Makers of welding cells need a floor-mounted linear track, a seventh axis, that carries a welding robot along workpieces too long for its reach. It works among weld spatter and grinding dust, and fitters step on it. It must oil itself between monthly services. If the control fails, the carriage must be stopped mechanically at either end, from full speed and fully loaded, with the servo still pushing at rated torque. Overtravel must open both channels of the cell's stop circuit. The cell supplies 24 V.

The customer fits these:
- Robot: four M16 on 250 x 360 mm, 10 mm dowels on 250 x 200 mm.
- Servo: 130 frame, 110 mm spigot, four M8 on a 145 mm circle, 24 mm shaft; 9.5 N m at 3,000 rpm, three times that briefly.
- Cable chain beside the track: four M8 on 40 x 110 mm, centred 535 mm from the centre line and 450 mm above the floor; it loads its mounting with up to 200 N.

It is a middle-priced product. The maker is a machine builder with general cutting, sheet-metal, welding, machining and painting shops, and buys castings, forgings, mouldings, gears and standard machine parts from the trade.

| Target | Value |
|---|---|
| Volume | 120 a year |
| Working travel | at least 2,500 mm |
| Load on the carriage | 500 kg, its centre up to 500 mm to either side |
| Speed, acceleration | 1.25 m/s, 2 m/s² |
| Lost motion | at most 0.1 mm |
| Sinking of the robot's foot along the travel | at most 0.2 mm |
| Robot's mounting face | at most 400 mm above the floor |
| Length x width, without servo and chain | at most 4,500 x 1,300 mm |
| Mass, without servo and chain | at most 1,200 kg |
| Floor out of level | 8 mm either way |
| Step load | 100 kg on one foot |

## Design

**1. What the robot does to the track**

I estimate the moving mass at 747 kg: 500 of load, 234 of carriage and gearbox, 13 of servo. Accelerating it takes 747 x 2 = 1,494 N, or about 1,600 N with friction.

With rails 390 mm apart and the load 500 mm off centre, one rail carries 4,905/2 + 4,905 x 500/390 = 8.7 kN. The carriage's own weight makes that roughly 10 kN. The other rail is pulled upwards, so the guides must hold both ways.

**2. A cover that people can stand on**

Bellows would keep dust out, but they bear no step and spatter burns them. I choose a fixed aluminium cover, 4 mm thick, with raised treads. The carriage reaches round its edges.

The flats of the supports leave at most 406 mm clear. A 981 N step gives 981 x 406/4 over a section of 386 x 4²/6, which is 97 MPa. 5052-H32 yields at about 190.

**3. A low beam on four pairs of feet**

Two S235 tubes, 150 x 100 x 10, are joined by eleven cross members. A solid plate of the same stiffness would be 87 mm thick and weigh 1,230 kg by itself, over the limit for the whole track. Tubes 250 mm deep would lift the robot's face from 340 to 440 mm.

The feet stand 1,110 mm apart. Under 10 kN at mid-span one tube sags 10,000 x 1,110³/(48 x 210,000 x 12.6 million) = 0.11 mm. Three pairs over the same length would give 0.36 mm.

Each foot has an M20 jack screw for levelling. Nuts above and below then clamp it to two M20 studs.

**4. Six blocks and a flat saddle**

Two size 30 profile rails lie under the cover's edges. Three blocks a side share 10 kN, 3.3 kN each on average; such blocks are usually rated near 30 kN. Four would average 5 kN, but the saddle would then span 620 mm under the robot. With the middle pair, the robot stands between carriers 240 mm apart.

L-shaped carriers link the blocks to the 30 mm saddle plate. Taken as hinged to the carriers 285 mm out, the plate sees (4,905/2 + 4,905 x 500/570) x 150 mm over 360 x 30²/6, or 19 MPa. Four welded pads, faced together, give the robot one plane.

**5. Rack outside, gearbox upright**

A 40 mm ball screw with a 40 mm lead must turn at 1,875 rpm for 1.25 m/s. At 2.7 m between bearings it whirls at about 900 with one end clamped, or 1,300 with both. A rack has no such limit.

The rack is module 3, helical, in lengths of 980 mm. Three lengths would leave about 2,010 mm between buffers; four leave 2,990.

A gearbox lying across the track would reach about 270 + 282 + 250 (servo) = 800 mm from the centre line. With the chain's arm at 630 on the other side, that is 1,430 mm wide. Upright, it stays inside the saddle's edge.

| At the pinion (25 teeth, 250 mm a turn) | N m |
|---|---|
| Needed: 1,600 N x 39.8 mm | 64 |
| Servo rated, through 10:1 | 95 |
| Servo peak | 285 |
| Gearbox rating | 450 |

At 285 N m the teeth push with 7.2 kN along the rack, 2.8 kN sideways and 2.5 kN up or down. At the 40 mm shaft's shoulder, 46.5 mm away, that makes √((7.2 x 46.5)² + (2.8 x 46.5 + 2.5 x 39.8)²) = 406 N m, or 65 MPa in bending. The keyway ends 5 mm short of the shoulder, and the section that it leaves sees about 70 MPa. The gearbox's long nose brings its lower bearing down near the pinion and so keeps that lever short. The key sees 14.25 kN over 38 x 2.5 mm, or 150 MPa, if friction gives nothing.

The gearbox's adapter slides in a shallow seat. Two push screws set the backlash to 0.05 mm. The gearbox's 3 arcmin add 0.035 mm.

**6. Stopping at the ends**

The controller's limits are 1,400 mm either way. The switches trip 29 mm later, and the buffers are 66 mm beyond that. A controlled stop from full speed needs 1.25²/(2 x 2) = 391 mm, so the switches can only begin the stop and the buffers must finish it.

The blow is 584 J from the moving mass, about 99 J from the rotor (an estimate) and 2,400 N x 56 mm = 134 J from the servo: 817 J. A pair of polyurethane buffers takes 860 J in 56 mm, with a 44 kN peak.

That peak bends the end plate above its screws: 44,000 x 134/(506 x 20²/6) = 175 MPa on average. I use S355, because S235 would leave little margin. Two 10 mm dowels in each struck carrier take 44,000/4/78.5 = 140 MPa in shear.

Without its servo the saddle rolls freely, and a lashing can be forgotten. So a red steel bar, 165 x 40 x 8, bolts it to the rear end plate for transport, 5 mm short of the buffers. The end plates rise level with the saddle's top, so that the bar lies flat on both. If the track hangs on end, the saddle's 234 kg pull with 2,300 N, which is 44 MPa over the 52 mm² core of one M10 screw. In that place the rear overtravel switch is open, which keeps the drive off if the bar is left on. In work the bar lies screwed across the saddle's rear edge.

**7. Oil, cables and spatter**

A 24 V pump with a 2 l tank feeds a seven-outlet distributor: six lines go to the blocks and one to a felt pinion. The felt runs on the drive pinion, which oils whatever part of the rack is in use. Scrapers on the blocks and slotted strikers ahead of them clear the rails.

Switches, home sensor and pump plug into a box under the saddle. Only 5.6 mm separates the saddle from the cover's screw heads, so the box's trunk and the pump's cable cross in a groove 10 mm deep. The trunk ends at a socket on the tow arm, where the cell's chain takes over. The servo's cables run in the chain straight to the motor.

**8. How it is made at 120 a year**

- Tubes and foot bases: sawn and drilled.
- Plates and brackets: laser-cut, and folded where needed; no special dies. The cover is punched and embossed.
- Beam: welded, stress-relieved, then all rail and rack seats milled in one clamping, so that rails and rack run parallel.
- Saddle: plasma-cut, stress-relieved with its pads on, then milled.
- Carriers: 720 a year, sand-cast in ductile iron. From solid steel, 130 x 171 x 61 mm, each would start at 10.6 kg and lose 4 kg above its foot alone, so a pattern pays.
- Pinion cap, pump post and felt pin: turned.
- Bought: rails, blocks, rack, pinion, gearbox, buffers, oil system, switches and fasteners.

**9. Assembly and service**

1. Set out the floor plates with their studs and lower nuts. Lower the beam, level it and clamp the feet.
2. Press the rails against their shoulders and screw them down. Set each rack to the one before with a companion rack, screw it, then ream and dowel.
3. Slide on the blocks with their oil elbows. Add carriers, strikers, supports and cover.
4. Lower the wired saddle onto the carriers and bolt it. Once it runs freely, ream and dowel it.
5. Lower in the gearbox with its pinion, push it into mesh and lock it.
6. Fit felt, arm, oil system, flags, skirts and end plates. Set the trip points.
7. For transport, roll the saddle to the rear and bolt the lock across to the end plate. Once the track stands level on site, unscrew it, roll the saddle off the switch and screw the bar back onto the saddle. It must go across again before the track is next moved.
8. Once the servo is fitted, and before its first run, set a fixed torque limit in its own drive: the rated 9.5 N m, over the whole travel. Without it the buffers can be overrun.

The skirts unscrew for access to the oil elbows. A window in the saddle shows the rack's teeth.

**10. Check against the brief**

| Target | Verdict |
|---|---|
| Volume | Met: no process needs a larger run |
| Travel | Met: 2,800 mm |
| Load | Met by calculation for the saddle: 19 MPa. Not shown for blocks and carriers: the fullest block's load, and the tilting moment from carriers whose tops stand 90 mm outside the rail, have to be worked out; the robot's dynamic forces to be tested |
| Speed, acceleration | Met by calculation: 1.25 m/s, and 64 of 95 N m, with about 10 more for the servo's rotor |
| Lost motion | 0.085 mm where it is set; the 0.015 mm left lets the mesh's depth vary by only 0.02 mm, so the tolerances of rack, pinion and seats have to be added up, and the rest of the travel tested |
| Sinking | 0.11 mm for the tube; feet and floor to be tested |
| Robot's face | Met: 340 mm |
| Length x width | Met: about 4,053 x 1,141 mm over the screw heads and nuts |
| Mass | Met: about 1,000 kg |
| Floor | Met: 10 mm either way |
| Step | 97 MPa with the load spread across the cover; a foot on its edge, 68 mm beyond the supports' ends, has to be worked out and then tested |
| End stop | Not shown yet: 817 of 860 J, partly on estimates. The servo's rotor has to be confirmed, and the guides' load worked out for a stop with the load off centre; then both to be tested |
| Robot's, servo's and chain's faces; 24 V | Met: all as given; the chain's 200 N bends the tow arm's foot with 200 x 255/(108 x 8²/6) = 44 MPa, and S235 yields at 235 |
| Stop circuit | Met: each switch has two normally closed contacts |
| Oiling interval, spatter | To be tested |
| Price | Not costed |

Two points need the buyer's answer:
- The buffers have only 5% in hand, on an estimated rotor and mass; if the true figures use that up, stronger buffers must go in. A servo pushing at its peak would add 401 J instead of 134 and overrun them. A limit that the control sets near the ends may fail with it, so the track's instructions demand a fixed one in the servo's own drive, at rated torque over the whole travel; accelerating takes only 64 + 10 = 74 of those 95 N m. Nothing on the track enforces that limit: if it is left unset, the buffers can be overrun. The buyer must be asked whether the drive can lock it; if not, the buffers must be sized for 584 + 99 + 401 = 1,084 J.
- The overtravel switches cannot prevent a buffer stop from full speed. I have still to ask the buyer whether that may happen; if not, the 66 mm between switch and buffer must grow to at least 391. On the present track that would leave only 2,150 mm of working travel, so the track would have to be at least 350 mm longer to keep 2,500.

design.py (build123d, millimetres) builds the pieces and their assembly, and ends with product, the parts list, where each made piece names the folder of its shop programs. Its other words: bodies: what moves as one, the first standing still; joins: how the copies of a body hold; joints: a tree, each at 0 in the pose drawn; stops: copies that meet at the end of a range; couples: gears, screws, belts and cables; followers: pushed along until they touch; cables: drawn only; order: each copy with the way it comes from, and how far; show: about six seconds of the product at work; stands: false if it is held, hung or bolted down; mounted: what a wall, door or bench holds; carries: the load of its use; yearly: how many are made in a year; spec: the ratings, loads, sizes and flows of such a product; tools: tool points with their payload; unit: two parts of one bought reducer or screw. Part 1 of 3:

FILE: design.py
"""Floor linear track (seventh axis) for a welding robot: one saddle on a covered beam, driven by rack and pinion.

It is built as a bare axis. The servo, the cable chain and the cabinet are fitted with the cell; the gearbox's open
flange and the tow arm take them. X runs along the track, and the rack is on the -Y side.
"""
from math import acos, atan, cos, degrees, hypot, pi, radians, sin, tan

from build123d import *


# ---------------------------------------------------------------- screws
PITCH = {4: 0.7, 5: 0.8, 6: 1, 8: 1.25, 10: 1.5, 12: 1.75, 16: 2, 20: 2.5}
CLEAR = {4: 4.5, 5: 5.5, 6: 6.6, 8: 9, 10: 11, 12: 13.5, 16: 17.5, 20: 22}
COUNTERBORE = {8: 14, 10: 17.5}
CAP_HEAD = {4: (7, 3), 5: (8.5, 4), 6: (10, 5), 8: (13, 6), 10: (16, 8), 12: (18, 10), 16: (24, 14), 20: (30, 17)}  # ISO 4762: across, key
BUTTON_HEAD = {4: (7.6, 2.2, 2.5), 6: (10.5, 3.3, 4), 8: (14, 4.4, 5)}  # ISO 7380: across, high, key
SUNK_HEAD = {10: (22.4, 6)}  # ISO 10642: across, key
HEXAGON = {8: (13, 6.8, 5.3), 10: (16, 8.4, 6.4), 12: (18, 10.8, 7.5), 20: (30, 18, 12.5)}  # ISO 4032 and 4017: across flats, nut, head
THIN_NUT = {12: 6, 20: 10}  # ISO 4035
WASHER = {8: (8.4, 16, 1.6), 12: (13, 24, 2.5), 20: (21, 37, 3)}  # ISO 7089
LARGE_WASHER = 8.4, 24, 2  # ISO 7093 M8
PIN_GRIP = 0.01  # a dowel is m6, this much over its size, and its hole is reamed H7
EDGE_BREAK = 0.3  # x 45 degrees, on the cut edges that a hand meets

# ---------------------------------------------------------------- beam
TRACK_L = 4000
END_W, END_H, END_T, END_R, END_OFFSET = 550, 285, 20, 12, -32  # level with the saddle's top, so that the transport lock lies flat on both
END_X = TRACK_L / 2 - END_T
END_SCREW_Y, END_SCREW_Z = 155, 110
BEAM_W, BEAM_Z = 460, 50
TUBE_W, TUBE_H, TUBE_R = 100, 150, 15
TUBE_WALL, BULKHEAD_T = 10, 20
TUBE_L = 2 * (END_X - BULKHEAD_T)
BEAM_SIDE, BEAM_TOP, BEAM_MID = BEAM_W / 2, BEAM_Z + TUBE_H, BEAM_Z + TUBE_H / 2
CROSS_W, CROSS_WALL, CROSS_R = 100, 8, 12  # cross members
CROSS_L = BEAM_W - 2 * TUBE_W
CROSS_TOP = BEAM_MID + CROSS_W / 2

# ---------------------------------------------------------------- feet
FOOT_PITCH, FOOT_PAIRS = 1110, 4
FOOT_XS = [(k - (FOOT_PAIRS - 1) / 2) * FOOT_PITCH for k in range(FOOT_PAIRS)]
FOOT_L, FOOT_W, FOOT_T, FOOT_Z = 240, 100, 20, 55
FOOT_TOP = FOOT_Z + FOOT_T
GUSSET_H, GUSSET_T, GUSSET_LAND = 55, 12, 8
JACK_Y, JACK_L, STUD_X, STUD_L = 280, 110, 60, 160  # the jack levels by 10 either way
FLOOR_L, FLOOR_W, FLOOR_T, FLOOR_R, FLOOR_Y = 320, 350, 20, 25, 240
ANCHOR_D, ANCHOR_GRID = 24, (250, 280)  # for M20 site anchors

# ---------------------------------------------------------------- guides: size 30 profile rails and flanged blocks (ISO 12090-1)
RAIL_Y, RAIL_W, RAIL_H, RAIL_L, RAIL_PITCH, RAIL_HOLES = 195, 28, 26, 3784, 80, 48
RAIL_BORE_D, RAIL_BORE_H, RAIL_CAP_T = 14, 12, 3.3
RAIL_XS = [(k - (RAIL_HOLES - 1) / 2) * RAIL_PITCH for k in range(RAIL_HOLES)]
BLOCK_W, BLOCK_H, BLOCK_L, BLOCK_GRID = 90, 42, 70, (52, 72)
BLOCK_BODY_W, BLOCK_FLANGE, BLOCK_CLEAR, BLOCK_CAP_L, BLOCK_PORT_Z, BLOCK_PORT_L = 60, 16, 6, 14, 34, 8
PORT_U = BLOCK_L / 2 + BLOCK_CAP_L
SEAT_STOCK, SEAT_SHOULDER, SEAT_T, SEAT_INNER, RAIL_SEAT_W, RACK_SEAT_W = 20, 16, 12, 170, 45, 120  # shoulders and seats are both milled
RAIL_SEAT_L = RAIL_L / 2  # each seat is two lengths, butt-welded into one strip before it is milled
SEAT_NOTCH_Y, SEAT_NOTCH_R, SEAT_CORNER_R = 232, 10, 2  # beyond the rail's end the rack seat leaves room for the buffer
RAIL_Z = BEAM_TOP + SEAT_T
BLOCK_TOP = RAIL_Z + BLOCK_H

# ---------------------------------------------------------------- rack and pinion: module 3 helical, 250 a turn
MODULE, PRESSURE_ANGLE, TOOTH_PITCH, BACKLASH = 3, 20, 10, 0.05
HELIX = degrees(acos(pi * MODULE / TOOTH_PITCH))
RACK_H, RACK_PITCH_LINE, RACK_BACK, RACK_COUNT = 29, 26, 270, 4
RACK_SPAN, RACK_GAP = 980, 0.4  # the joints stay open, so that a companion rack can set their pitch; the row ends 20 short of each end plate
RACK_L, RACK_SEAT_L = RACK_SPAN - RACK_GAP, RACK_COUNT * RACK_SPAN / 2
RACK_XS = [(k - (RACK_COUNT - 1) / 2) * RACK_SPAN for k in range(RACK_COUNT)]
RACK_HOLE_PITCH, RACK_HOLES, RACK_HOLE_IN, RACK_BORE_D, RACK_BORE_H = 125, 8, 9, 15, 9
RACK_HOLE_XS = [(k - (RACK_HOLES - 1) / 2) * RACK_HOLE_PITCH for k in range(RACK_HOLES)]
DOWEL_D, DOWEL_L, RACK_DOWEL_X = 8, 40, 465  # once a rack is set and screwed down, it is reamed together with its seat
RACK_Y, RACK_HOLE_Y = -RACK_BACK - RACK_PITCH_LINE, -RACK_BACK - RACK_HOLE_IN
PINION_TEETH, PINION_W, PINION_HUB_D = 25, 32, 62
PINION_R = PINION_TEETH * TOOTH_PITCH / (2 * pi)
PINION_Z = RAIL_Z - 1
PINION_CAP_D, PINION_CAP_T, PINION_SCREW_L = 50, 16, 50  # the cap bridges the bore, and stays flat under its screw
FELT_TEETH, FELT_W, FELT_Z = 18, 30, 214.5  # runs on the pinion, which oils whatever part of the rack is in use
FELT_R = FELT_TEETH * TOOTH_PITCH / (2 * pi)
FELT_Y = RACK_Y - 2 * PINION_R - FELT_R
FELT_PIN_D, FELT_PIN_L, FELT_HEAD_AF, FELT_HEAD_T, FELT_THREAD_L = 15, 31, 24, 6, 23
FELT_OIL_D, FELT_CROSS_D, FELT_PORT, FELT_RELIEF_D, RELIEF_W = 4, 3, 8, 9.4, 3
FELT_OIL_L = FELT_THREAD_L + FELT_PIN_L / 2 + FELT_CROSS_D

# ---------------------------------------------------------------- cover
COVER_T, COVER_R, COVER_TOP, COVER_FLAT, COVER_LIP, COVER_LIP_ANGLE = 4, 6, 293, 386, 27, 25
COVER_GAP, COVER_END_GAP = 1, 3  # from the track's middle, and to the end plate
COVER_SCREW_XS, COVER_SCREW_Y = (65, 930, 1950), 85
COVER_TRAVEL = 6  # slots under the washers find the supports, which stand on cross members as welded
TREAD_PITCH, TREAD_L, TREAD_W, TREAD_H, TREAD_ROWS, TREAD_COLUMNS, TREAD_KEEP = 56, 24, 6, 1.5, 13, 69, 26
SUPPORT_T, SUPPORT_L, SUPPORT_TOE, SUPPORT_WEB, SUPPORT_TIP = 4, 250, 4, 42, 85
SUPPORT_LOW_X, SUPPORT_HIGH_X, MID_SUPPORT_X = 20, 65, 1200  # no span is over 440, so that the cover bears a step
SCREWED_XS = [x - SUPPORT_HIGH_X for x in COVER_SCREW_XS]
PROPPED_XS = sorted([*FOOT_XS, MID_SUPPORT_X, -MID_SUPPORT_X])
CROSS_XS = sorted({*PROPPED_XS, *SCREWED_XS, *(-x for x in SCREWED_XS)})

# ---------------------------------------------------------------- stops and flags
# A pair of buffers stops the loaded saddle from full speed within BUFFER_CRUSH, even if the servo still drives. Each has room to swell to 1.4 x its diameter.
BUFFER_D, BUFFER_L, BUFFER_Y, BUFFER_Z, BUFFER_STUD = 63, 80, 185, 244, 34
BUFFER_FACE_T, BUFFER_CRUSH, BUFFER_JOULES, BUFFER_PEAK_N = 5, 56, 430, 22000
FLAG_X, FLAG_W, FLAG_T, FLAG_R, FLAG_TOP, FLAG_TIP = 1835, 80, 8, 12, 100, 430
FLAG_LEG_TOP, FLAG_SCREW_X, FLAG_SCREW_Z, FLAG_TRAVEL = 150, 16, 135, 8  # its slots set the trip point
HOME_FLAG_W, HOME_FLAG_T, HOME_FLAG_ZS, HOME_SCREW_X, HOME_SCREW_Z = 44, 5, (125, 165, 196), 12, 140

# ---------------------------------------------------------------- saddle; U is X from the saddle's middle
SADDLE_X = 100
SADDLE_L, SADDLE_NEAR, SADDLE_FAR, SADDLE_T, SADDLE_Z, SADDLE_R = 800, -505, 315, 30, 305, 3
SADDLE_TOP = SADDLE_Z + SADDLE_T
POCKET_H, ADAPTER_SEAT_H = 5, 4  # deep enough to clean up in a bowed plate and leave a shoulder
ROBOT_U, ROBOT_HOLE_D = 200, 150
PAD_L, PAD_W, PAD_T, PAD_STOCK, PAD_R, PAD_GRID, PAD_HOLE_Y = 110, 150, 5, 8, 12, (250, 270), 45
ROBOT_PIN_D, PAD_PIN_Y = 10, -35  # H7; the robot's two ISO 8734 dowels take either diagonal
WINDOW_L, WINDOW_W, WINDOW_R, WINDOW_U, WINDOW_Y = 70, 60, 10, 195, -330  # the rack's teeth are looked at and brushed through it
CARRIER_US = (-310, 70, 310)
CARRIER_L, CARRIER_FOOT, CARRIER_RISER, CARRIER_IN, CARRIER_OUT, CARRIER_FILLET = 130, 18, 53, -54, 117, 4  # the outer side stays as cast, clear of the skirt
CARRIER_LIP_H, CARRIER_RISER_L, CARRIER_RISER_R, CAST_STOCK, DRAFT = 5, 126, 12, 2.5, 1.5
TENON_L, TENON_W, TENON_H, TENON_R, TENON_LEAD, TENON_PLAY, POCKET_R = 120, 74, 8, 7, 1.5, 0.2, 6  # a carrier's top enters a pocket under the saddle
CARRIER_H = SADDLE_Z + POCKET_H - BLOCK_TOP
CARRIER_HOLES = [(-25, 66), (25, 66), (-50, 102), (0, 102), (50, 102)]
CARRIER_PINS = [(-45, 72), (45, 72)]  # reamed with the saddle once it runs freely; they take the buffers' blow
CARRIER_PIN_D, CARRIER_PIN_L, CARRIER_PIN_IN, CARRIER_PIN_DEPTH = 10, 40, 21, 25
CARRIER_BORE_H, CARRIER_THREAD, SADDLE_BORE_H = 10.5, 24, 15
BLOCK_SHIFT, OILED_END = BLOCK_GRID[0] / 2, (1, 1, -1)  # each block sits toward that end of its carrier, so that its oil port stands in the open
STRIKER_T, STRIKER_SLOT, STRIKER_SLOT_R, STRIKER_SCREW_Y, STRIKER_BORE_H, STRIKER_THREAD = 25, 32, 3, 15, 8.5, 16
SKIRT_T, SKIRT_H, SKIRT_INNER, SKIRT_NOTCH_Y, SKIRT_NOTCH_Z = 3, 160, 243, 308, 248
SKIRT_PLAY = 0.5  # at each end of the saddle, for the bend's scatter and both coats
SKIRT_SCREW_US, SKIRT_END_SCREW = (-375, 0, 375), {-1: -340, 1: 265}
STRIKER_U = CARRIER_US[-1] + CARRIER_L / 2
STROKE = 2 * (END_X - BUFFER_L - BUFFER_FACE_T - STRIKER_U - STRIKER_T)  # buffer to buffer; the end blocks stay wholly on the rails for 8 more than BUFFER_CRUSH
WORKING_STROKE = 2800  # between the controller's limits; the overtravel switches open 29 beyond them, 66 before the buffers
LOCK_U, LOCK_W, LOCK_T, LOCK_THREAD, LOCK_GAP = -375, 40, 8, 19, 5  # the transport lock holds the saddle this gap short of the rear buffers
LOCK_PITCH = END_X + END_T / 2 + LOCK_U - STROKE / 2 + LOCK_GAP

# ---------------------------------------------------------------- drive
DRIVE_U, DRIVE_Y = -205, RACK_Y - PINION_R
DRIVE_HOLE_D, DRIVE_HOLE_Y = 112, -339
ADAPTER_L, ADAPTER_NEAR, ADAPTER_FAR, ADAPTER_T, ADAPTER_R, ADAPTER_PLAY = 364, -110, 88, 25, 5, 0.2
ADAPTER_SLOTS = [(x, y) for x in (-130, 130) for y in (36, -19, -74)]
ADAPTER_TRAVEL, ADAPTER_SINK_D, ADAPTER_SEAT_Y, ADAPTER_SEAT_R, ADAPTER_LEAD = 6, 23, -240, 8, 1
ADAPTER_Z = SADDLE_TOP - ADAPTER_SEAT_H
ADJUSTER_L, ADJUSTER_W, ADJUSTER_X, ADJUSTER_Y, ADJUSTER_SCREW_X, PUSH_SCREW_L = 56, 22, 150, -463, 17, 45
ADAPTER_TOP, GEARBOX_SEAT_W, GEARBOX_SEAT_H = ADAPTER_Z + ADAPTER_T, 150, 1
GEARBOX_Z = ADAPTER_TOP - GEARBOX_SEAT_H
GEARBOX_D, GEARBOX_FOOT_T, GEARBOX_CORNER_D, GEARBOX_CASE_TOP, GEARBOX_NECK_TOP, GEARBOX_H = 142, 12, 185, 76, 95, 140
SPIGOT_D, SPIGOT_L, GEARBOX_CIRCLE = 130, 15, 165  # output face of a 142 frame
NOSE_D, NOSE_L = 100, 78  # it carries the lower bearing down through the saddle, close to the pinion
SHAFT_D, SHAFT_PLAY, SHAFT_END, SHAFT_SHOULDER, SHAFT_THREAD = 40, 0.015, -142, -82, 38  # h6 in the pinion's H6: it slides on by hand, so that no press loads the gearbox's bearings
KEY_W, KEY_H, KEY_L, KEY_SUNK, KEYWAY_TO, KEYWAY_R = 12, 8, 50, 5, 23.3, 0.5  # DIN 6885
TAPER_BORE, TAPER_D, TAPER_W, TAPER_ZS, SEAL_W = 55, 90, 23, (-68, 22), 8  # two 32011 and a lip seal
STAGE_MODULE, SUN_TEETH, PLANET_TEETH, PLANETS, STAGE_SHIFT, STAGE_PLAY = 1, 12, 48, 3, 0.3, 0.012
STAGE_Z, STAGE_W, PLANET_PIN_D, PLANET_BORE = 57, 18, 12, 16
RING_TEETH = SUN_TEETH + 2 * PLANET_TEETH
RATIO = 1 + RING_TEETH / SUN_TEETH
PLANET_ORBIT = STAGE_MODULE * (SUN_TEETH + PLANET_TEETH) / 2
HUB_D, HUB_BORE, HUB_TOP, HUB_RING_D, HUB_RING_Z, HUB_RING_H, HUB_SLIT = 40, 24, 134, 64, 112, 20, 2
INPUT_BEARING_D, INPUT_BEARING_W = 68, 15  # 6008
MOTOR_FLANGE, MOTOR_FLANGE_R, MOTOR_SPIGOT, MOTOR_SPIGOT_H, MOTOR_CIRCLE, FLANGE_CIRCLE = 180, 22, 110, 6, 145, 200  # takes a 130-frame servo
NECK_SCREWS, NECK_CIRCLE, NECK_NOTCH_Z, FLANGE_SCREW_CIRCLE, FLANGE_ROOM_D = 8, 126, 79, 94, 76
PINION_L = GEARBOX_Z + SHAFT_SHOULDER - PINION_Z

# ---------------------------------------------------------------- oil pump, distributor, tow arm
PUMP_U, PUMP_Y, PUMP_Z = -275, 125, 568
PUMP_LID, PUMP_HEAD, PUMP_TANK, PUMP_TANK_Y = (240, 167, 12), (180, 98, 134), (180, 112, 140), 97
PUMP_LUG_H, PUMP_SCREW_X, PUMP_SCREW_Z, PUMP_OUTLET, PUMP_GLAND, FITTING_L = 53, 95, 34, (78, 19), (59, 68), 14
PUMP_HOOD_H, PUMP_HOOD_SCREW = 10, (45, 55)
STAND_T, STAND_R, STAND_H, STAND_WAIST, STAND_WAIST_H, STAND_SHOULDER_H, STAND_BLEND = 6, 8, 290, 136, 110, 255, 100
STAND_TOE, STAND_SCREW_X, STAND_SCREW_Y = 52, 50, 37
POST_AF, POST_U, POST_Y, POST_STUD, POST_RELIEF_D, POST_THREAD = 12, -385, 282, 14, 6.2, 16
POST_L = PUMP_Z - SADDLE_TOP
METER_U, METER_Y, METER_SIZE, METER_PITCH, METER_OUTLETS, METER_SCREW_Y, METER_INLET_Z = -245, -105, (36, 100, 22), 13, 7, 36, 12
LINE_D, LINE_Z, LINE_GAP, LINE_HOLE_D, LINE_Y, LINE_CROSS_U, LANE_U = 4, 5, 8, 13, 228, -46, -12  # the lines bend into their holes clear of the rim
FELT_LINE_HOLE = 58, -335
ELBOW_D, ELBOW_H, ELBOW_REACH = 9, 10, 18  # push-in, and it swivels
LINE_DROP = BLOCK_SHIFT + PORT_U + ELBOW_H
LINE_CLAMP_YS, LINE_CLAMP_SCREW_X = (10, 170), -14
ARM_U, ARM_W, ARM_T, ARM_R, ARM_HEEL, ARM_RISER, ARM_TOP, ARM_TIP, ARM_CORNER = -125, 130, 8, 12, 222, 319, 450, 630, 6
ARM_FOOT_HOLES = [(x, y) for x in (-35, 35) for y in (240, 280)]
ARM_CHAIN_HOLES = [(x, y) for x in (-20, 20) for y in (480, 590)]

# ---------------------------------------------------------------- switches and wiring
SWITCH_U, SWITCH_Y, LEVER_Z, LEVER_OUT, LEVER_L, LEVER_SWING = 380, -350, 160, 47, 98, 60  # the rod trails flat enough on its flag to slide back
SWITCH_SIZE, SWITCH_GLAND_Z, SWITCH_SCREW_ZS = (30, 30, 85), 103, (205, 235)
HOME_U, SENSOR_Z, SENSOR_FACE, SENSOR_L, SENSOR_GAP = 280, 186, -302, 75, 2
HANGER_T, HANGER_W, HANGER_BOTTOM, HANGER_TOE, HANGER_SCREW_YS = 5, 36, 170, -428, (-380, -415)
HANGER_US = (-SWITCH_U, SWITCH_U, HOME_U)
FELT_ARM_T, FELT_ARM_W, FELT_ARM_HOLE_D, FELT_ARM_YS, FELT_SCREW_X, FELT_SCREW_Y = 5, 54, 12.5, (-388, -432, -480), 13, -464
FELT_ARM_Z = FELT_Z + (FELT_W + FELT_PIN_L) / 2
BOX_U, BOX_Y, BOX_SIZE, BOX_PORT_PITCH, BOX_SCREW_Y, PLUG_L = 60, -455, (70, 80, 26), 23, 32, 40
GROOVE_U, GROOVE_W, GROOVE_H, GROOVE_START, RISER_HOLE_D, RISER_HOLE_Y = -120, 22, 10, -300, 36, 190
STRAP_L, STRAP_W, STRAP_T, STRAP_SCREW_X, STRAP_YS = 56, 16, 1.5, 19, (-170, 0, 135)
CABLE_GAP, SOCKET_Z, SOCKET_BACK, SOCKET_HOLE_D = 10, 395, 36, 20.5
CLIP_US = (-300, -130)
BEAM_EARTH_X, SADDLE_EARTH = 300, (-30, 280)

SIDES = (-1, 1)
UP = (Align.CENTER, Align.CENTER, Align.MIN)
DOWN = (Align.CENTER, Align.CENTER, Align.MAX)

# ---------------------------------------------------------------- hole patterns
SEAT_RAIL_XS = [x for x in RAIL_XS if x > 0]
SEAT_RACK_XS = [x + dx for x in RACK_XS if x > 0 for dx in RACK_HOLE_XS]
SEAT_DOWEL_XS = [x + s * RACK_DOWEL_X for x in RACK_XS if x > 0 for s in SIDES]
CROSS_HOLES = [(a * SUPPORT_LOW_X, b * COVER_SCREW_Y) for a in SIDES for b in SIDES]
COVER_HOLES = [(x, s * COVER_SCREW_Y) for x in COVER_SCREW_XS for s in SIDES]
FLAG_HOLE_XS = [a * FLAG_X + b * FLAG_SCREW_X for a in SIDES for b in SIDES]
HOME_HOLE_XS = [SADDLE_X + HOME_U + s * HOME_SCREW_X for s in SIDES]
BLOCK_HOLES = [(a * BLOCK_GRID[0] / 2, b * BLOCK_GRID[1] / 2) for a in SIDES for b in SIDES]
CARRIER_BORES = [(k * BLOCK_GRID[0], s * BLOCK_GRID[1] / 2) for k in (-1, 0, 1) for s in SIDES]  # a block takes the middle pair and either other
GEARBOX_HOLES = [(a * GEARBOX_CIRCLE / 8 ** 0.5, b * GEARBOX_CIRCLE / 8 ** 0.5) for a in SIDES for b in SIDES]
SADDLE_BORES = [(u + x, s * (RAIL_Y + y)) for s in SIDES for u in CARRIER_US for x, y in CARRIER_HOLES]
SADDLE_PINS = [(u + x, s * (RAIL_Y + y)) for s in SIDES for u in CARRIER_US for x, y in CARRIER_PINS]
POCKETS = [(u, s * (RAIL_Y + CARRIER_RISER + TENON_W / 2)) for s in SIDES for u in CARRIER_US]
POCKET_SIZE = TENON_L + 2 * TENON_PLAY, TENON_W + 2 * TENON_PLAY
PADS = [(ROBOT_U + a * PAD_GRID[0] / 2, b * PAD_GRID[1] / 2) for a in SIDES for b in SIDES]
ROBOT_HOLES, ROBOT_PINS = ([(u, y + out * (1 if y > 0 else -1)) for u, y in PADS] for out in (PAD_HOLE_Y, PAD_PIN_Y))
ADAPTER_HOLES = [(DRIVE_U + x, DRIVE_Y + y) for x, y in ADAPTER_SLOTS]
ADJUSTER_HOLES = [(DRIVE_U + a * ADJUSTER_X + b * ADJUSTER_SCREW_X, ADJUSTER_Y) for a in SIDES for b in SIDES]
STAND_HOLES = [(PUMP_U + s * STAND_SCREW_X, PUMP_Y - STAND_SCREW_Y) for s in SIDES]
ARM_HOLES = [(ARM_U + x, y) for x, y in ARM_FOOT_HOLES]
METER_HOLES = [(METER_U, METER_Y + s * METER_SCREW_Y) for s in SIDES]
LOCK_HOLES = [(LOCK_U, 0), (LOCK_U, -LOCK_PITCH)]  # the first also serves for transport
LINE_CLAMP_HOLES = [(LINE_CROSS_U + LINE_CLAMP_SCREW_X, y) for y in LINE_CLAMP_YS]
HANGER_HOLES = [(u, y) for u in HANGER_US for y in HANGER_SCREW_YS]
FELT_HOLES = [(DRIVE_U + s * FELT_SCREW_X, FELT_SCREW_Y) for s in SIDES]
BOX_HOLES = [(BOX_U, BOX_Y + s * BOX_SCREW_Y) for s in SIDES]
STRAP_HOLES = [(GROOVE_U + s * STRAP_SCREW_X, y) for y in STRAP_YS for s in SIDES]
CLIP_HOLES = [(u, BOX_Y - BOX_PORT_PITCH - 11) for u in CLIP_US]
LINE_HOLES = {(s, k): (CARRIER_US[k] + OILED_END[k] * LINE_DROP, s * (LINE_Y + (2 * LINE_GAP if k == 1 else 0))) for s in SIDES for k in range(3)}
SADDLE_THROUGH_TAPS = [(16, ROBOT_HOLES), (12, ADAPTER_HOLES), (10, ARM_HOLES)]
SADDLE_TOP_TAPS = [(10, LOCK_THREAD, LOCK_HOLES), (8, 19, ADJUSTER_HOLES), (8, 17, [*STAND_HOLES, (POST_U, POST_Y)]), (5, 11, METER_HOLES), (4, 9, LINE_CLAMP_HOLES)]  # thread, depth, places
SADDLE_UNDER_TAPS = [(8, 14, [*FELT_HOLES, SADDLE_EARTH]), (6, 12, HANGER_HOLES), (5, 11, BOX_HOLES), (4, 9, STRAP_HOLES + CLIP_HOLES)]
SKIRT_THREAD = 12


def skirt_screws(side):
    """Where a skirt's screws enter the saddle's edge: U, Y and the way out."""
    edge = SADDLE_FAR if side > 0 else SADDLE_NEAR
    return [(u, edge, (0, side, 0)) for u in SKIRT_SCREW_US] + [(s * SADDLE_L / 2, SKIRT_END_SCREW[side], (s, 0, 0)) for s in SIDES]


def treads():
    """The cover's lozenges on a staggered grid: x, y, angle. None stands beside a screw."""
    step = TREAD_PITCH / 2
    grid = [(END_X / 2 + (i - TREAD_COLUMNS // 2) * step, (j - TREAD_ROWS // 2) * step, -45 if i % 2 else 45)
            for j in range(TREAD_ROWS) for i in range(TREAD_COLUMNS) if (i + j) % 2 == 0]
    return [(x, y, a) for x, y, a in grid if all(hypot(x - u, y - v) > TREAD_KEEP for u, v in COVER_HOLES)]


# ---------------------------------------------------------------- folded sections: plane, middle line, thickness, inner radius
LIP_Y, LIP_Z = COVER_FLAT / 2 + COVER_LIP * cos(radians(COVER_LIP_ANGLE)), COVER_T / 2 - COVER_LIP * sin(radians(COVER_LIP_ANGLE))
COVER_FOLD = Plane.YZ, [(-LIP_Y, LIP_Z), (-COVER_FLAT / 2, COVER_T / 2), (COVER_FLAT / 2, COVER_T / 2), (LIP_Y, LIP_Z)], COVER_T, COVER_R
SUPPORT_H = COVER_TOP - COVER_T - CROSS_TOP
SUPPORT_FOLD = Plane.XZ, [(SUPPORT_TOE, SUPPORT_T / 2), (SUPPORT_WEB, SUPPORT_T / 2), (SUPPORT_WEB, SUPPORT_H - SUPPORT_T / 2), (SUPPORT_TIP, SUPPORT_H - SUPPORT_T / 2)], SUPPORT_T, SUPPORT_T
FLAG_FOLD = Plane.YZ, [(-FLAG_T / 2, FLAG_LEG_TOP), (-FLAG_T / 2, FLAG_TOP - FLAG_T / 2), (BEAM_SIDE - FLAG_TIP, FLAG_TOP - FLAG_T / 2)], FLAG_T, FLAG_R
HOME_FACE = BEAM_SIDE + SENSOR_FACE + SENSOR_GAP + HOME_FLAG_T / 2
HOME_FOLD = Plane.YZ, [(-HOME_FLAG_T / 2, HOME_FLAG_ZS[0]), (-HOME_FLAG_T / 2, HOME_FLAG_ZS[1]), (HOME_FACE, HOME_FLAG_ZS[1]), (HOME_FACE, HOME_FLAG_ZS[2])], HOME_FLAG_T, HOME_FLAG_T
STAND_FOLD = Plane.YZ, [(-STAND_TOE, STAND_T / 2), (-STAND_T / 2, STAND_T / 2), (-STAND_T / 2, STAND_H)], STAND_T, STAND_R
ARM_H = ARM_TOP - SADDLE_TOP - ARM_T / 2
ARM_FOLD = Plane.YZ, [(ARM_HEEL, ARM_T / 2), (ARM_RISER, ARM_T / 2), (ARM_RISER, ARM_H), (ARM_TIP, ARM_H)], ARM_T, ARM_R
HANGER_FOLD = Plane.YZ, [(HANGER_TOE, -HANGER_T / 2), (SWITCH_Y + HANGER_T / 2, -HANGER_T / 2), (SWITCH_Y + HANGER_T / 2, HANGER_BOTTOM - SADDLE_Z)], HANGER_T, HANGER_T
FELT_LOW = FELT_ARM_Z + FELT_ARM_T / 2 - SADDLE_Z
FELT_FOLD = Plane.YZ, [(FELT_ARM_YS[0], FELT_LOW), (FELT_ARM_YS[1], FELT_LOW), (FELT_ARM_YS[1], -FELT_ARM_T / 2), (FELT_ARM_YS[2], -FELT_ARM_T / 2)], FELT_ARM_T, FELT_ARM_T
STAND_OUTLINE = [(STAND_WAIST / 2, STAND_WAIST_H, STAND_BLEND), (PUMP_LID[0] / 2, STAND_SHOULDER_H, STAND_BLEND / 4), (PUMP_LID[0] / 2, STAND_H, STAND_R)]  # one side: x, z, radius


def skirt_fold(side):
    x, y = (SADDLE_L + SKIRT_T) / 2 + SKIRT_PLAY, (SADDLE_FAR if side > 0 else SADDLE_NEAR) + side * SKIRT_T / 2
    return Plane.XY, [(-x, side * SKIRT_INNER), (-x, y), (x, y), (x, side * SKIRT_INNER)], SKIRT_T, SKIRT_T


# ---------------------------------------------------------------- sketches and features that several pieces use
def rounded(corners, plane=Plane.XY):
    """A polygon from (x, y) or (x, y, radius)."""
    with BuildSketch(plane) as sketch:
        with BuildLine():
            Polyline([c[:2] for c in corners], close=True)
        make_face()
        for x, y, *radius in corners:
            if radius:
                fillet(sketch.vertices().sort_by_distance((x, y, 0))[0], radius[0])
    return sketch.sketch


def folded(plane, line, t, r):
    """The section of a folded sheet."""
    points = [Vector(p) for p in line]
    ways = [(b - a).normalized() for a, b in zip(points, points[1:])]
    edges = {1: [], -1: []}
    for point, a, b in zip(points, [ways[0], *ways], [*ways, ways[-1]]):
        turn, mitre = a.cross(b).Z, Vector(-a.Y - b.Y, a.X + b.X) / (1 + a.dot(b))
        for side in SIDES:
            p = point + mitre * side * t / 2
            edges[side].append((p.X, p.Y, r if turn * side > 0 else r + t) if abs(turn) > 1e-9 else (p.X, p.Y))
    return rounded(edges[-1] + edges[1][::-1], plane)


def turned(corners):
    """Revolves (radius, z) corners about Z."""
    revolve(rounded(corners, Plane.XZ), Axis.Z)


def tapped(d, depth):
    """A blind tapped hole, drilled three pitches deeper than its thread."""
    Hole(d / 2, depth)
    Hole(round(d - PITCH[d], 1) / 2, depth + 3 * PITCH[d])


def break_edges(sheet, t):
    """Chamfers what has been cut so far in a flat or folded piece, t thick, on both its faces."""
    def square(edge):
        a, *others = (face.normal_at(edge @ 0.5) for face in sheet.faces() if edge in face.edges())
        return any(abs(a.dot(b)) < 0.01 for b in others)
    chamfer([edge for edge in sheet.edges() if abs(edge.length - t) > 0.01 and square(edge)], EDGE_BREAK)


def gear_outline(module, teeth, helix=0, shift=0, play=0, addendum=1, dedendum=1.25, root=0):
    """Involute teeth seen along the axis, with a gap on +X; root is the fillet's height."""
    involute = lambda angle: tan(angle) - angle
    across = module / cos(radians(helix))
    angle = atan(tan(radians(PRESSURE_ANGLE)) * across / module)
    pitch_r = across * teeth / 2
    base, tip, low = pitch_r * cos(angle), pitch_r + module * (addendum + shift), pitch_r - module * (dedendum - shift)
    half_gap = (pi * across / 2 - 2 * shift * module * tan(angle) + play) / (2 * pitch_r) - involute(angle)
    flank = [(r, half_gap + involute(acos(min(base / r, 1)))) for r in (low + root + (tip - low - root) * f for f in (0, 0.1, 0.25, 0.5, 0.75, 1))]
    foot = flank[0][1] - root / low
    at = lambda r, a: (r * cos(a), r * sin(a))
    with BuildLine() as tooth:
        ThreePointArc(at(low, -foot), at(low, 0), at(low, foot))
        for side in SIDES:
            if root:
                ThreePointArc(at(low, side * foot), at(low + 0.3 * root, side * (foot + 0.7 * root / low)), at(flank[0][0], side * flank[0][1]))
            Spline([at(r, side * a) for r, a in flank])
        ThreePointArc(at(tip, flank[-1][1]), at(tip, pi / teeth), at(tip, 2 * pi / teeth - flank[-1][1]))
    with BuildSketch() as sketch:
        make_face([Rot(0, 0, 360 * k / teeth) * edge for k in range(teeth) for edge in tooth.edges()])
    return sketch.sketch


def twist(height, radius):
    """Degrees by which a right-hand helical tooth turns over that height."""
    return degrees(height * tan(radians(HELIX)) / radius)


def helical(outline, width, radius, hand=1):
    add(Solid.extrude_linear_with_rotation(outline.face(), (0, 0, 0), (0, 0, width), hand * twist(width, radius)))


def rail_outline(play=0):
    """Size 30 rail with its two pairs of raceways."""
    w, h = RAIL_W / 2 + play, RAIL_H + play
    with BuildSketch(Plane.YZ) as sketch:
        with BuildLine():
            Polyline((0, 0), (w, 0), (w, 7 + play), (w - 4, 11 + play), (w - 4, 15 - play))
            RadiusArc((w - 4, 15 - play), (w, 19 - play), -8)
            Line((w, 19 - play), (w, h - 4))
            RadiusArc((w, h - 4), (w - 4, h), 8)
            Line((w - 4, h), (0, h))
            mirror(about=Plane.YZ)
        make_face()
    return sketch.sketch


def hexagon(across, z0, z1):
    """A hexagon prism with its corners turned off."""
    with BuildPart() as body:
        with BuildSketch(Plane.XY.offset(z0)):
            RegularPolygon(across / 2, 6, major_radius=False)
        extrude(amount=z1 - z0)
        r, c = across / 2, across / 14
        revolve(rounded([(0, z0), (r - 0.2, z0), (r * 1.18, z0 + c), (r * 1.18, z1 - c), (r - 0.2, z1), (0, z1)], Plane.XZ), Axis.Z, mode=Mode.INTERSECT)
    return body.part


def key_socket(across, top, depth):
    with BuildSketch(Plane.XY.offset(top)) as sketch:
        RegularPolygon(across / 2, 6, major_radius=False)
    extrude(sketch.sketch, -depth, mode=Mode.SUBTRACT)


def facing(point, way):
    """A place whose Z points that way."""
    return Location(Plane(point, z_dir=way))


# ---------------------------------------------------------------- the welded beam
def make_plain_tube():
    # The drills that pass through the seats dimple its top wall; the dimples are left out
    with BuildPart() as tube:
        with BuildSketch(Plane.YZ):
            RectangleRounded(TUBE_W, TUBE_H, TUBE_R)
            RectangleRounded(TUBE_W - 2 * TUBE_WALL, TUBE_H - 2 * TUBE_WALL, TUBE_R - TUBE_WALL, mode=Mode.SUBTRACT)
        extrude(amount=TUBE_L / 2, both=True)
    return tube.part


def make_rack_tube():
    with BuildPart() as tube:
        add(make_plain_tube())
        with Locations(Plane.XZ.offset(TUBE_W / 2)):
            with Locations([(x, FLAG_SCREW_Z - BEAM_MID) for x in FLAG_HOLE_XS] + [(BEAM_EARTH_X, 0)]):
                Hole(8 / 2, TUBE_WALL + 1)
            with Locations([(x, HOME_SCREW_Z - BEAM_MID) for x in HOME_HOLE_XS]):
                Hole(6 / 2, TUBE_WALL + 1)
    return tube.part


def make_cross_member():
    with BuildPart() as member:
        with BuildSketch(Plane.XZ):
            RectangleRounded(CROSS_W, CROSS_W, CROSS_R)
            RectangleRounded(CROSS_W - 2 * CROSS_WALL, CROSS_W - 2 * CROSS_WALL, CROSS_R - CROSS_WALL, mode=Mode.SUBTRACT)
        extrude(amount=CROSS_L / 2, both=True)
        with Locations([(x, y, CROSS_W / 2) for x, y in CROSS_HOLES]):  # they vent the tube too
            Hole(8 / 2, CROSS_WALL + 1)
    return member.part


def make_bulkhead():
    with BuildPart() as plate:
        with BuildSketch():
            RectangleRounded(BEAM_W, TUBE_H, TUBE_R)
        extrude(amount=BULKHEAD_T)
        break_edges(plate, BULKHEAD_T)
        with Locations([(s * END_SCREW_Y, END_SCREW_Z - BEAM_MID) for s in SIDES]):
            Hole(20 / 2)
    return plate.part


def rail_seat(end):
    """The rail lies against the shoulder. The origin lies under the track's middle."""
    with BuildPart() as seat:
        with Locations((end * RAIL_SEAT_L / 2, SEAT_INNER)):
            Box(RAIL_SEAT_L, RAIL_SEAT_W, SEAT_SHOULDER, align=(Align.CENTER, Align.MIN, Align.MIN))
        with Locations((0, RAIL_Y + RAIL_W / 2, SEAT_T)):
            Box(TRACK_L, RAIL_SEAT_W, SEAT_STOCK, align=(Align.CENTER, Align.MAX, Align.MIN), mode=Mode.SUBTRACT)
        with Locations([(end * x, RAIL_Y) for x in SEAT_RAIL_XS]):
            Hole(8 / 2, SEAT_STOCK)
    return seat.part


def make_rail_seat():
    return rail_seat(1)


def make_rear_rail_seat():
    return rail_seat(-1)


def rack_seat_outline(end):
    outer = SEAT_INNER + RACK_SEAT_W
    corners = [(0, SEAT_INNER), (RAIL_SEAT_L, SEAT_INNER, SEAT_CORNER_R), (RAIL_SEAT_L, SEAT_NOTCH_Y, SEAT_NOTCH_R),
               (RACK_SEAT_L, SEAT_NOTCH_Y, SEAT_CORNER_R), (RACK_SEAT_L, outer, SEAT_CORNER_R), (0, outer)]
    return [(end * x, -y, *radius) for x, y, *radius in corners]


def rack_seat(end):
    """Carries a rail and the rack, one against each side of its land. The origin lies under the track's middle."""
    with BuildPart() as seat:
        extrude(rounded(rack_seat_outline(end)), SEAT_SHOULDER, dir=(0, 0, 1))
        for y, side in ((-RAIL_Y - RAIL_W / 2, Align.MIN), (-RACK_BACK, Align.MAX)):
            with Locations((0, y, SEAT_T)):
                Box(TRACK_L, RACK_SEAT_W, SEAT_STOCK, align=(Align.CENTER, side, Align.MIN), mode=Mode.SUBTRACT)
        rims = [edge for face in seat.faces().filter_by(Plane.XY) for edge in face.edges() if abs(edge.center().X) > 1]  # all but the butt weld's
        roots = [edge for edge in rims if abs(edge.center().Z - SEAT_T) < 0.01 and round(-edge.center().Y) in (RAIL_Y + RAIL_W / 2, RACK_BACK)]
        chamfer([edge for edge in rims if edge not in roots], EDGE_BREAK)
        with Locations([(end * x, -RAIL_Y) for x in SEAT_RAIL_XS]):
            Hole(8 / 2, SEAT_STOCK)
        for d, xs in ((8, SEAT_RACK_XS), (DOWEL_D, SEAT_DOWEL_XS)):  # the rack's holes come out under the overhang, and are deburred there
            with Locations([facing((end * x, RACK_HOLE_Y, 0), (0, 0, -1)) for x in xs]):
                CounterSinkHole(d / 2, d / 2 + EDGE_BREAK, SEAT_STOCK, counter_sink_angle=90)
    return seat.part


def make_front_rack_seat():
    return rack_seat(1)


def make_rear_rack_seat():
    return rack_seat(-1)


def make_foot_base():
    with BuildPart() as base:
        Box(FOOT_L, FOOT_W, FOOT_T, align=(Align.CENTER, Align.MIN, Align.MIN))
        with Locations((0, JACK_Y - BEAM_SIDE)):
            Hole(20 / 2)
            with GridLocations(2 * STUD_X, 0, 2, 1):
                Hole(CLEAR[20] / 2)
    return base.part


GUSSET_OUTLINE = [(0, 0), (FOOT_W, 0), (FOOT_W, GUSSET_LAND), (GUSSET_LAND, GUSSET_H), (0, GUSSET_H)]


def make_gusset():
    with BuildPart() as gusset:
        extrude(rounded(GUSSET_OUTLINE), GUSSET_T)
    return gusset.part


# ---------------------------------------------------------------- bolted to the beam
def make_floor_plate():
    with BuildPart() as plate:
        with BuildSketch():
            RectangleRounded(FLOOR_L, FLOOR_W, FLOOR_R)
            with GridLocations(*ANCHOR_GRID, 2, 2):
                Circle(ANCHOR_D / 2, mode=Mode.SUBTRACT)
        extrude(amount=FLOOR_T)
        break_edges(plate, FLOOR_T)
        with Locations([(s * STUD_X, JACK_Y - FLOOR_Y) for s in SIDES]):
            Hole(20 / 2)
    return plate.part


def make_end_plate():
    """X is the track's Y, and Y its height."""
    with BuildPart() as plate:
        with BuildSketch():
            with Locations((END_OFFSET, BEAM_Z + END_H / 2)):
                RectangleRounded(END_W, END_H, END_R)
        extrude(amount=END_T)
        break_edges(plate, END_T)
        with Locations([(s * END_SCREW_Y, END_SCREW_Z) for s in SIDES]):
            Hole(CLEAR[20] / 2)
        with Locations([(s * BUFFER_Y, BUFFER_Z) for s in SIDES]):
            Hole(CLEAR[12] / 2)
        with Locations(facing((0, BEAM_Z + END_H, END_T / 2), (0, 1, 0))):  # for the transport lock
            tapped(10, LOCK_THREAD)
    return plate.part


def make_cover_support():
    with BuildPart() as support:
        extrude(folded(*SUPPORT_FOLD), SUPPORT_L / 2, both=True)
        with Locations([(x, s * COVER_SCREW_Y) for x in (SUPPORT_LOW_X, SUPPORT_HIGH_X) for s in SIDES]):
            Hole(CLEAR[8] / 2)
    return support.part


def make_cover():
    with BuildPart() as lozenge:
        with BuildSketch():
            SlotOverall(TREAD_L + 2 * TREAD_H, TREAD_W + 2 * TREAD_H)
        extrude(amount=TREAD_H, taper=45)
    with BuildPart() as cover:
        extrude(folded(COVER_FOLD[0].offset(COVER_GAP), *COVER_FOLD[1:]), END_X - COVER_GAP - COVER_END_GAP, dir=(1, 0, 0))
        break_edges(cover, COVER_T)
        with BuildSketch(), Locations(COVER_HOLES):
            SlotCenterToCenter(COVER_TRAVEL, CLEAR[8])
        extrude(amount=COVER_T, mode=Mode.SUBTRACT)
        for z, mode in ((COVER_T, Mode.ADD), (0, Mode.SUBTRACT)):
            with Locations([Location((x, y, z), angle) for x, y, angle in treads()]):
                add(lozenge.part, clean=False, mode=mode)
    return cover.part


def make_end_flag():
    with BuildPart() as flag:
        extrude(folded(*FLAG_FOLD), FLAG_W / 2, both=True)
        with BuildSketch(Plane.XZ), Locations([(s * FLAG_SCREW_X, FLAG_SCREW_Z) for s in SIDES]):
            SlotCenterToCenter(FLAG_TRAVEL, CLEAR[8])
        extrude(amount=FLAG_T, mode=Mode.SUBTRACT)
    return flag.part


def make_home_flag():
    with BuildPart() as flag:
        extrude(folded(*HOME_FOLD), HOME_FLAG_W / 2, both=True)
        with Locations(Plane.XZ), Locations([(s * HOME_SCREW_X, HOME_SCREW_Z) for s in SIDES]):
            Hole(CLEAR[6] / 2, 2 * HOME_FLAG_T)
    return flag.part


# ---------------------------------------------------------------- the saddle
def make_saddle_plate():
    with BuildPart() as plate:
        with BuildSketch():
            with Locations((0, (SADDLE_NEAR + SADDLE_FAR) / 2)):
                RectangleRounded(SADDLE_L, SADDLE_FAR - SADDLE_NEAR, SADDLE_R)
            with Locations((ROBOT_U, 0)):
                Circle(ROBOT_HOLE_D / 2, mode=Mode.SUBTRACT)
            with Locations((WINDOW_U, WINDOW_Y)):
                RectangleRounded(WINDOW_L, WINDOW_W, WINDOW_R, mode=Mode.SUBTRACT)
        extrude(amount=SADDLE_T)
        chamfer(plate.edges().group_by(Axis.Z)[0], EDGE_BREAK)
        with BuildSketch():
            with Locations((DRIVE_U, DRIVE_HOLE_Y)):
                Circle(DRIVE_HOLE_D / 2)
            with Locations((GROOVE_U, RISER_HOLE_Y)):
                Circle(RISER_HOLE_D / 2)
            with Locations([*LINE_HOLES.values(), FELT_LINE_HOLE]):
                Circle(LINE_HOLE_D / 2)
        extrude(amount=SADDLE_T, mode=Mode.SUBTRACT)
        with BuildSketch(), Locations(POCKETS):  # they find the carriers as the saddle comes down
            RectangleRounded(*POCKET_SIZE, POCKET_R)
        extrude(amount=POCKET_H, mode=Mode.SUBTRACT)
        with BuildSketch():  # the cables cross over the cover in this groove
            with Locations((GROOVE_U, (GROOVE_START + RISER_HOLE_Y) / 2)):
                SlotCenterToCenter(RISER_HOLE_Y - GROOVE_START, GROOVE_W, rotation=90)
        extrude(amount=GROOVE_H, mode=Mode.SUBTRACT)
        with BuildSketch(Plane.XY.offset(SADDLE_T)):  # the adapter slides in this seat
            with Locations((DRIVE_U, ADAPTER_SEAT_Y)):
                RectangleRounded(ADAPTER_L + 2 * ADAPTER_PLAY, -SADDLE_NEAR, ADAPTER_SEAT_R, align=(Align.CENTER, Align.MAX))
        extrude(amount=-ADAPTER_SEAT_H, mode=Mode.SUBTRACT)
        with Locations(Plane.XY.offset(SADDLE_T)):
            with Locations(SADDLE_BORES):
                CounterBoreHole(CLEAR[10] / 2, COUNTERBORE[10] / 2, SADDLE_BORE_H, SADDLE_T)
            with Locations(SADDLE_PINS):
                Hole(CARRIER_PIN_D / 2, SADDLE_T)
        chamfer(plate.edges().group_by(Axis.Z)[-1], EDGE_BREAK)
        with Locations(Plane.XY.offset(SADDLE_T)):
            with Locations(ROBOT_PINS):
                Hole(ROBOT_PIN_D / 2, SADDLE_T)
            for d, places in SADDLE_THROUGH_TAPS:
                with Locations(places):
                    Hole(d / 2, SADDLE_T)
            for d, depth, places in SADDLE_TOP_TAPS:
                with Locations(places):
                    tapped(d, depth)
        for d, depth, places in SADDLE_UNDER_TAPS:
            with Locations(places):
                tapped(d, depth)
        with Locations([facing((u, y, SADDLE_T / 2), way) for s in SIDES for u, y, way in skirt_screws(s)]):
            tapped(6, SKIRT_THREAD)
    return plate.part


def make_robot_pad():
    with BuildPart() as pad:
        with BuildSketch():
            RectangleRounded(PAD_L, PAD_W, PAD_R)
            with Locations((0, PAD_HOLE_Y)):
                Circle(CLEAR[16] / 2, mode=Mode.SUBTRACT)
        extrude(amount=PAD_T)
        chamfer(pad.edges().group_by(Axis.Z)[-1], EDGE_BREAK)
        with Locations((0, PAD_PIN_Y, PAD_T)):
            CounterSinkHole(ROBOT_PIN_D / 2, ROBOT_PIN_D / 2 + 0.5, counter_sink_angle=90)
    return pad.part


def carrier_casting():
    """As cast, with its machining stock; the flask parts under the foot."""
    length, root = CARRIER_L + 2 * CAST_STOCK, CARRIER_RISER - CARRIER_FILLET
    across = (Align.CENTER, Align.MIN)
    with BuildPart() as casting:
        with BuildSketch(Plane.XY.offset(-CAST_STOCK)), Locations((0, CARRIER_IN)):
            RectangleRounded(length, CARRIER_OUT - CARRIER_IN, CARRIER_FILLET, align=across)
        extrude(amount=CARRIER_FOOT + CAST_STOCK, taper=DRAFT)
        with BuildSketch(Plane.XY.offset(-CAST_STOCK)), Locations((0, CARRIER_IN)):  # the lip
            RectangleRounded(length, CAST_STOCK - BLOCK_W / 2 - CARRIER_IN, CARRIER_FILLET, align=across)
        extrude(amount=CAST_STOCK - CARRIER_LIP_H, taper=DRAFT)
        with BuildSketch(Plane.XY.offset(CARRIER_FOOT)), Locations((0, root)):
            RectangleRounded(CARRIER_RISER_L, CARRIER_OUT - CARRIER_FILLET - root, CARRIER_RISER_R, align=across)
        extrude(amount=CARRIER_H - CARRIER_FOOT + CAST_STOCK, taper=DRAFT)
        fillet(casting.faces().filter_by(Plane.XY).sort_by(Axis.Z)[-2].inner_wires().edges(), CARRIER_FILLET - 1)
    return casting.part

def make_carrier():
    """Stands on a guide block, its lip against the block's side, and reaches round the cover's edge to the saddle."""
    land, inner, outer = CARRIER_H - TENON_H, 2 * CARRIER_IN, 2 * CARRIER_OUT
    section = [(inner, -CARRIER_H), (-BLOCK_W / 2, -CARRIER_H), (-BLOCK_W / 2, 0), (outer, 0), (outer, land), (inner, land)]
    with BuildPart() as milled:
        extrude(rounded(section, Plane.YZ), CARRIER_L / 2, both=True)
        with BuildSketch(Plane.XY.offset(land)), Locations((0, CARRIER_RISER + TENON_W / 2)):
            RectangleRounded(TENON_L, TENON_W, TENON_R)
        extrude(amount=TENON_H)
        chamfer(milled.edges().group_by(Axis.Z)[-1], TENON_LEAD)
    with BuildPart() as carrier:
        add(carrier_casting())
        add(milled.part, mode=Mode.INTERSECT)
        with Locations([(x, y, CARRIER_FOOT) for x, y in CARRIER_BORES]):
            CounterBoreHole(CLEAR[10] / 2, COUNTERBORE[10] / 2, CARRIER_BORE_H, CARRIER_FOOT)
        with Locations([(x, y, CARRIER_H) for x, y in CARRIER_HOLES]):
            tapped(10, CARRIER_THREAD)
        with Locations([(x, y, CARRIER_H) for x, y in CARRIER_PINS]):
            Hole(CARRIER_PIN_D / 2, CARRIER_PIN_DEPTH)
        with Locations([facing((a * CARRIER_L / 2, b * STRIKER_SCREW_Y, CARRIER_FOOT / 2), (a, 0, 0)) for a in SIDES for b in SIDES]):
            tapped(8, STRIKER_THREAD)
    return carrier.part


STRIKER_LOW, STRIKER_ARCH = BLOCK_CLEAR - BLOCK_H, RAIL_H + 2 - BLOCK_H
STRIKER_OUTLINE = [(-BLOCK_W / 2, STRIKER_LOW), (-STRIKER_SLOT / 2, STRIKER_LOW), (-STRIKER_SLOT / 2, STRIKER_ARCH, STRIKER_SLOT_R), (STRIKER_SLOT / 2, STRIKER_ARCH, STRIKER_SLOT_R),
                   (STRIKER_SLOT / 2, STRIKER_LOW), (BLOCK_W / 2, STRIKER_LOW), (BLOCK_W / 2, CARRIER_FOOT, STRIKER_SLOT_R), (-BLOCK_W / 2, CARRIER_FOOT, STRIKER_SLOT_R)]


def make_striker():
    """Meets the buffer's steel face, and sweeps spatter off the rail ahead of the block."""
    with BuildPart() as striker:
        extrude(rounded(STRIKER_OUTLINE), STRIKER_T)
        with Locations([(s * STRIKER_SCREW_Y, CARRIER_FOOT / 2, STRIKER_T) for s in SIDES]):
            CounterBoreHole(CLEAR[8] / 2, COUNTERBORE[8] / 2, STRIKER_BORE_H)
    return striker.part


def skirt(side):
    with BuildPart() as sheet:
        extrude(folded(*skirt_fold(side)), SKIRT_H, dir=(0, 0, -1))
        if side < 0:  # the rack passes through this notch
            with Locations((0, -SKIRT_NOTCH_Y, SKIRT_NOTCH_Z - SADDLE_TOP)):
                Box(2 * SADDLE_L, SKIRT_NOTCH_Y, SKIRT_H, align=(Align.CENTER, Align.MIN, Align.MAX), mode=Mode.SUBTRACT)
        break_edges(sheet, SKIRT_T)
        with Locations([facing((u, y, -SADDLE_T / 2), way) for u, y, way in skirt_screws(side)]):
            Hole(CLEAR[6] / 2, 2 * SKIRT_T)
    return sheet.part


def make_drive_skirt():
    return skirt(-1)


def make_pump_skirt():
    return skirt(1)


def make_tow_arm():
    with BuildPart() as arm:
        extrude(folded(*ARM_FOLD), ARM_W / 2, both=True)
        fillet(arm.edges().filter_by(Axis.Z).group_by(Axis.Y)[-1], ARM_CORNER)
        with Locations(ARM_FOOT_HOLES):
            Hole(CLEAR[10] / 2)
        with Locations(ARM_CHAIN_HOLES):
            Hole(CLEAR[8] / 2)
        with Locations(facing((GROOVE_U + CABLE_GAP / 2 - ARM_U, ARM_RISER, SOCKET_Z - SADDLE_TOP), (0, 1, 0))):
            Hole(SOCKET_HOLE_D / 2, ARM_T)
        break_edges(arm, ARM_T)
    return arm.part


def make_pump_stand():
    outline = [(STAND_WAIST / 2, 0), *STAND_OUTLINE, *[(-x, z, r) for x, z, r in STAND_OUTLINE[::-1]], (-STAND_WAIST / 2, 0)]
    with BuildPart() as stand:
        extrude(folded(*STAND_FOLD), PUMP_LID[0], both=True)
        extrude(rounded(outline, Plane.XZ), 2 * STAND_TOE, both=True, mode=Mode.INTERSECT)
        with Locations([(s * STAND_SCREW_X, -STAND_SCREW_Y) for s in SIDES]):
            Hole(CLEAR[8] / 2)
        with Locations(Plane.XZ), Locations([(s * PUMP_SCREW_X, POST_L + PUMP_SCREW_Z) for s in SIDES]):
            Hole(CLEAR[8] / 2)
    return stand.part


def make_pump_post():
    with BuildPart() as post:
        with BuildSketch():
            RegularPolygon(POST_AF / 2, 6, major_radius=False)
        extrude(amount=POST_L)
        turned([(0, -POST_STUD), (3, -POST_STUD), (4, 1 - POST_STUD), (4, -RELIEF_W), (POST_RELIEF_D / 2, -RELIEF_W), (POST_RELIEF_D / 2, 0), (0, 0)])
        with Locations((0, 0, POST_L)):
            tapped(6, POST_THREAD)
    return post.part


def make_switch_hanger():
    """Takes a limit switch on its two threads, or the home sensor in its large hole."""
    with BuildPart() as hanger:
        extrude(folded(*HANGER_FOLD), HANGER_W / 2, both=True)
        with Locations([(0, y) for y in HANGER_SCREW_YS]):
            Hole(CLEAR[6] / 2, 2 * HANGER_T)
        with Locations(Plane.XZ.offset(-SWITCH_Y)):
            with Locations([(0, z - SADDLE_Z) for z in SWITCH_SCREW_ZS]):
                Hole(5 / 2, 2 * HANGER_T)
            with Locations((0, SENSOR_Z - SADDLE_Z)):
                Hole(CLEAR[12] / 2, 2 * HANGER_T)
    return hanger.part


def make_transport_lock():
    """Ties the saddle to the rear end plate for transport; in work it lies across the saddle's rear edge."""
    with BuildPart() as lock:
        with BuildSketch():
            RectangleRounded(LOCK_PITCH + LOCK_W, LOCK_W, 6)
            with GridLocations(LOCK_PITCH, 0, 2, 1):
                Circle(CLEAR[10] / 2, mode=Mode.SUBTRACT)
        extrude(amount=LOCK_T)
        break_edges(lock, LOCK_T)
    return lock.part


def make_cable_strap():
    with BuildPart() as strap:
        with BuildSketch():
            SlotOverall(STRAP_L, STRAP_W)
            with GridLocations(2 * STRAP_SCREW_X, 0, 2, 1):
                Circle(CLEAR[4] / 2, mode=Mode.SUBTRACT)
        extrude(amount=STRAP_T)
    return strap.part


# ---------------------------------------------------------------- the drive
def make_adapter():
    """Its two ends are milled, and slide between the walls of the saddle's seat."""
    with BuildPart() as adapter:
        with BuildSketch():
            with Locations((0, (ADAPTER_NEAR + ADAPTER_FAR) / 2)):
                RectangleRounded(ADAPTER_L, ADAPTER_FAR - ADAPTER_NEAR, ADAPTER_R)
        extrude(amount=ADAPTER_T)
        chamfer(adapter.edges().group_by(Axis.Z)[0], ADAPTER_LEAD)
        with Locations((0, 0, ADAPTER_T)):
            Box(GEARBOX_SEAT_W, ADAPTER_L, GEARBOX_SEAT_H, align=DOWN, mode=Mode.SUBTRACT)
        chamfer(adapter.edges().group_by(Axis.Z)[-1] + adapter.edges().group_by(Axis.Z)[-3].filter_by(Axis.X), EDGE_BREAK)
        with BuildSketch():
            Circle(SPIGOT_D / 2)
            with Locations(ADAPTER_SLOTS):
                SlotCenterToCenter(ADAPTER_TRAVEL, CLEAR[12], rotation=90)
        extrude(amount=ADAPTER_T, mode=Mode.SUBTRACT)
        with Locations([facing((x, y, 0), (0, 0, -1)) for x, y in GEARBOX_HOLES]):
            CounterSinkHole(CLEAR[10] / 2, ADAPTER_SINK_D / 2, counter_sink_angle=90)
    return adapter.part


def make_adjuster():
    with BuildPart() as block:
        Box(ADJUSTER_L, ADJUSTER_W, ADJUSTER_W, align=UP)
        with GridLocations(2 * ADJUSTER_SCREW_X, 0, 2, 1):
            Hole(CLEAR[8] / 2)
        with Locations(facing((0, 0, ADJUSTER_W / 2), (0, 1, 0))):
            Hole(10 / 2)
    return block.part
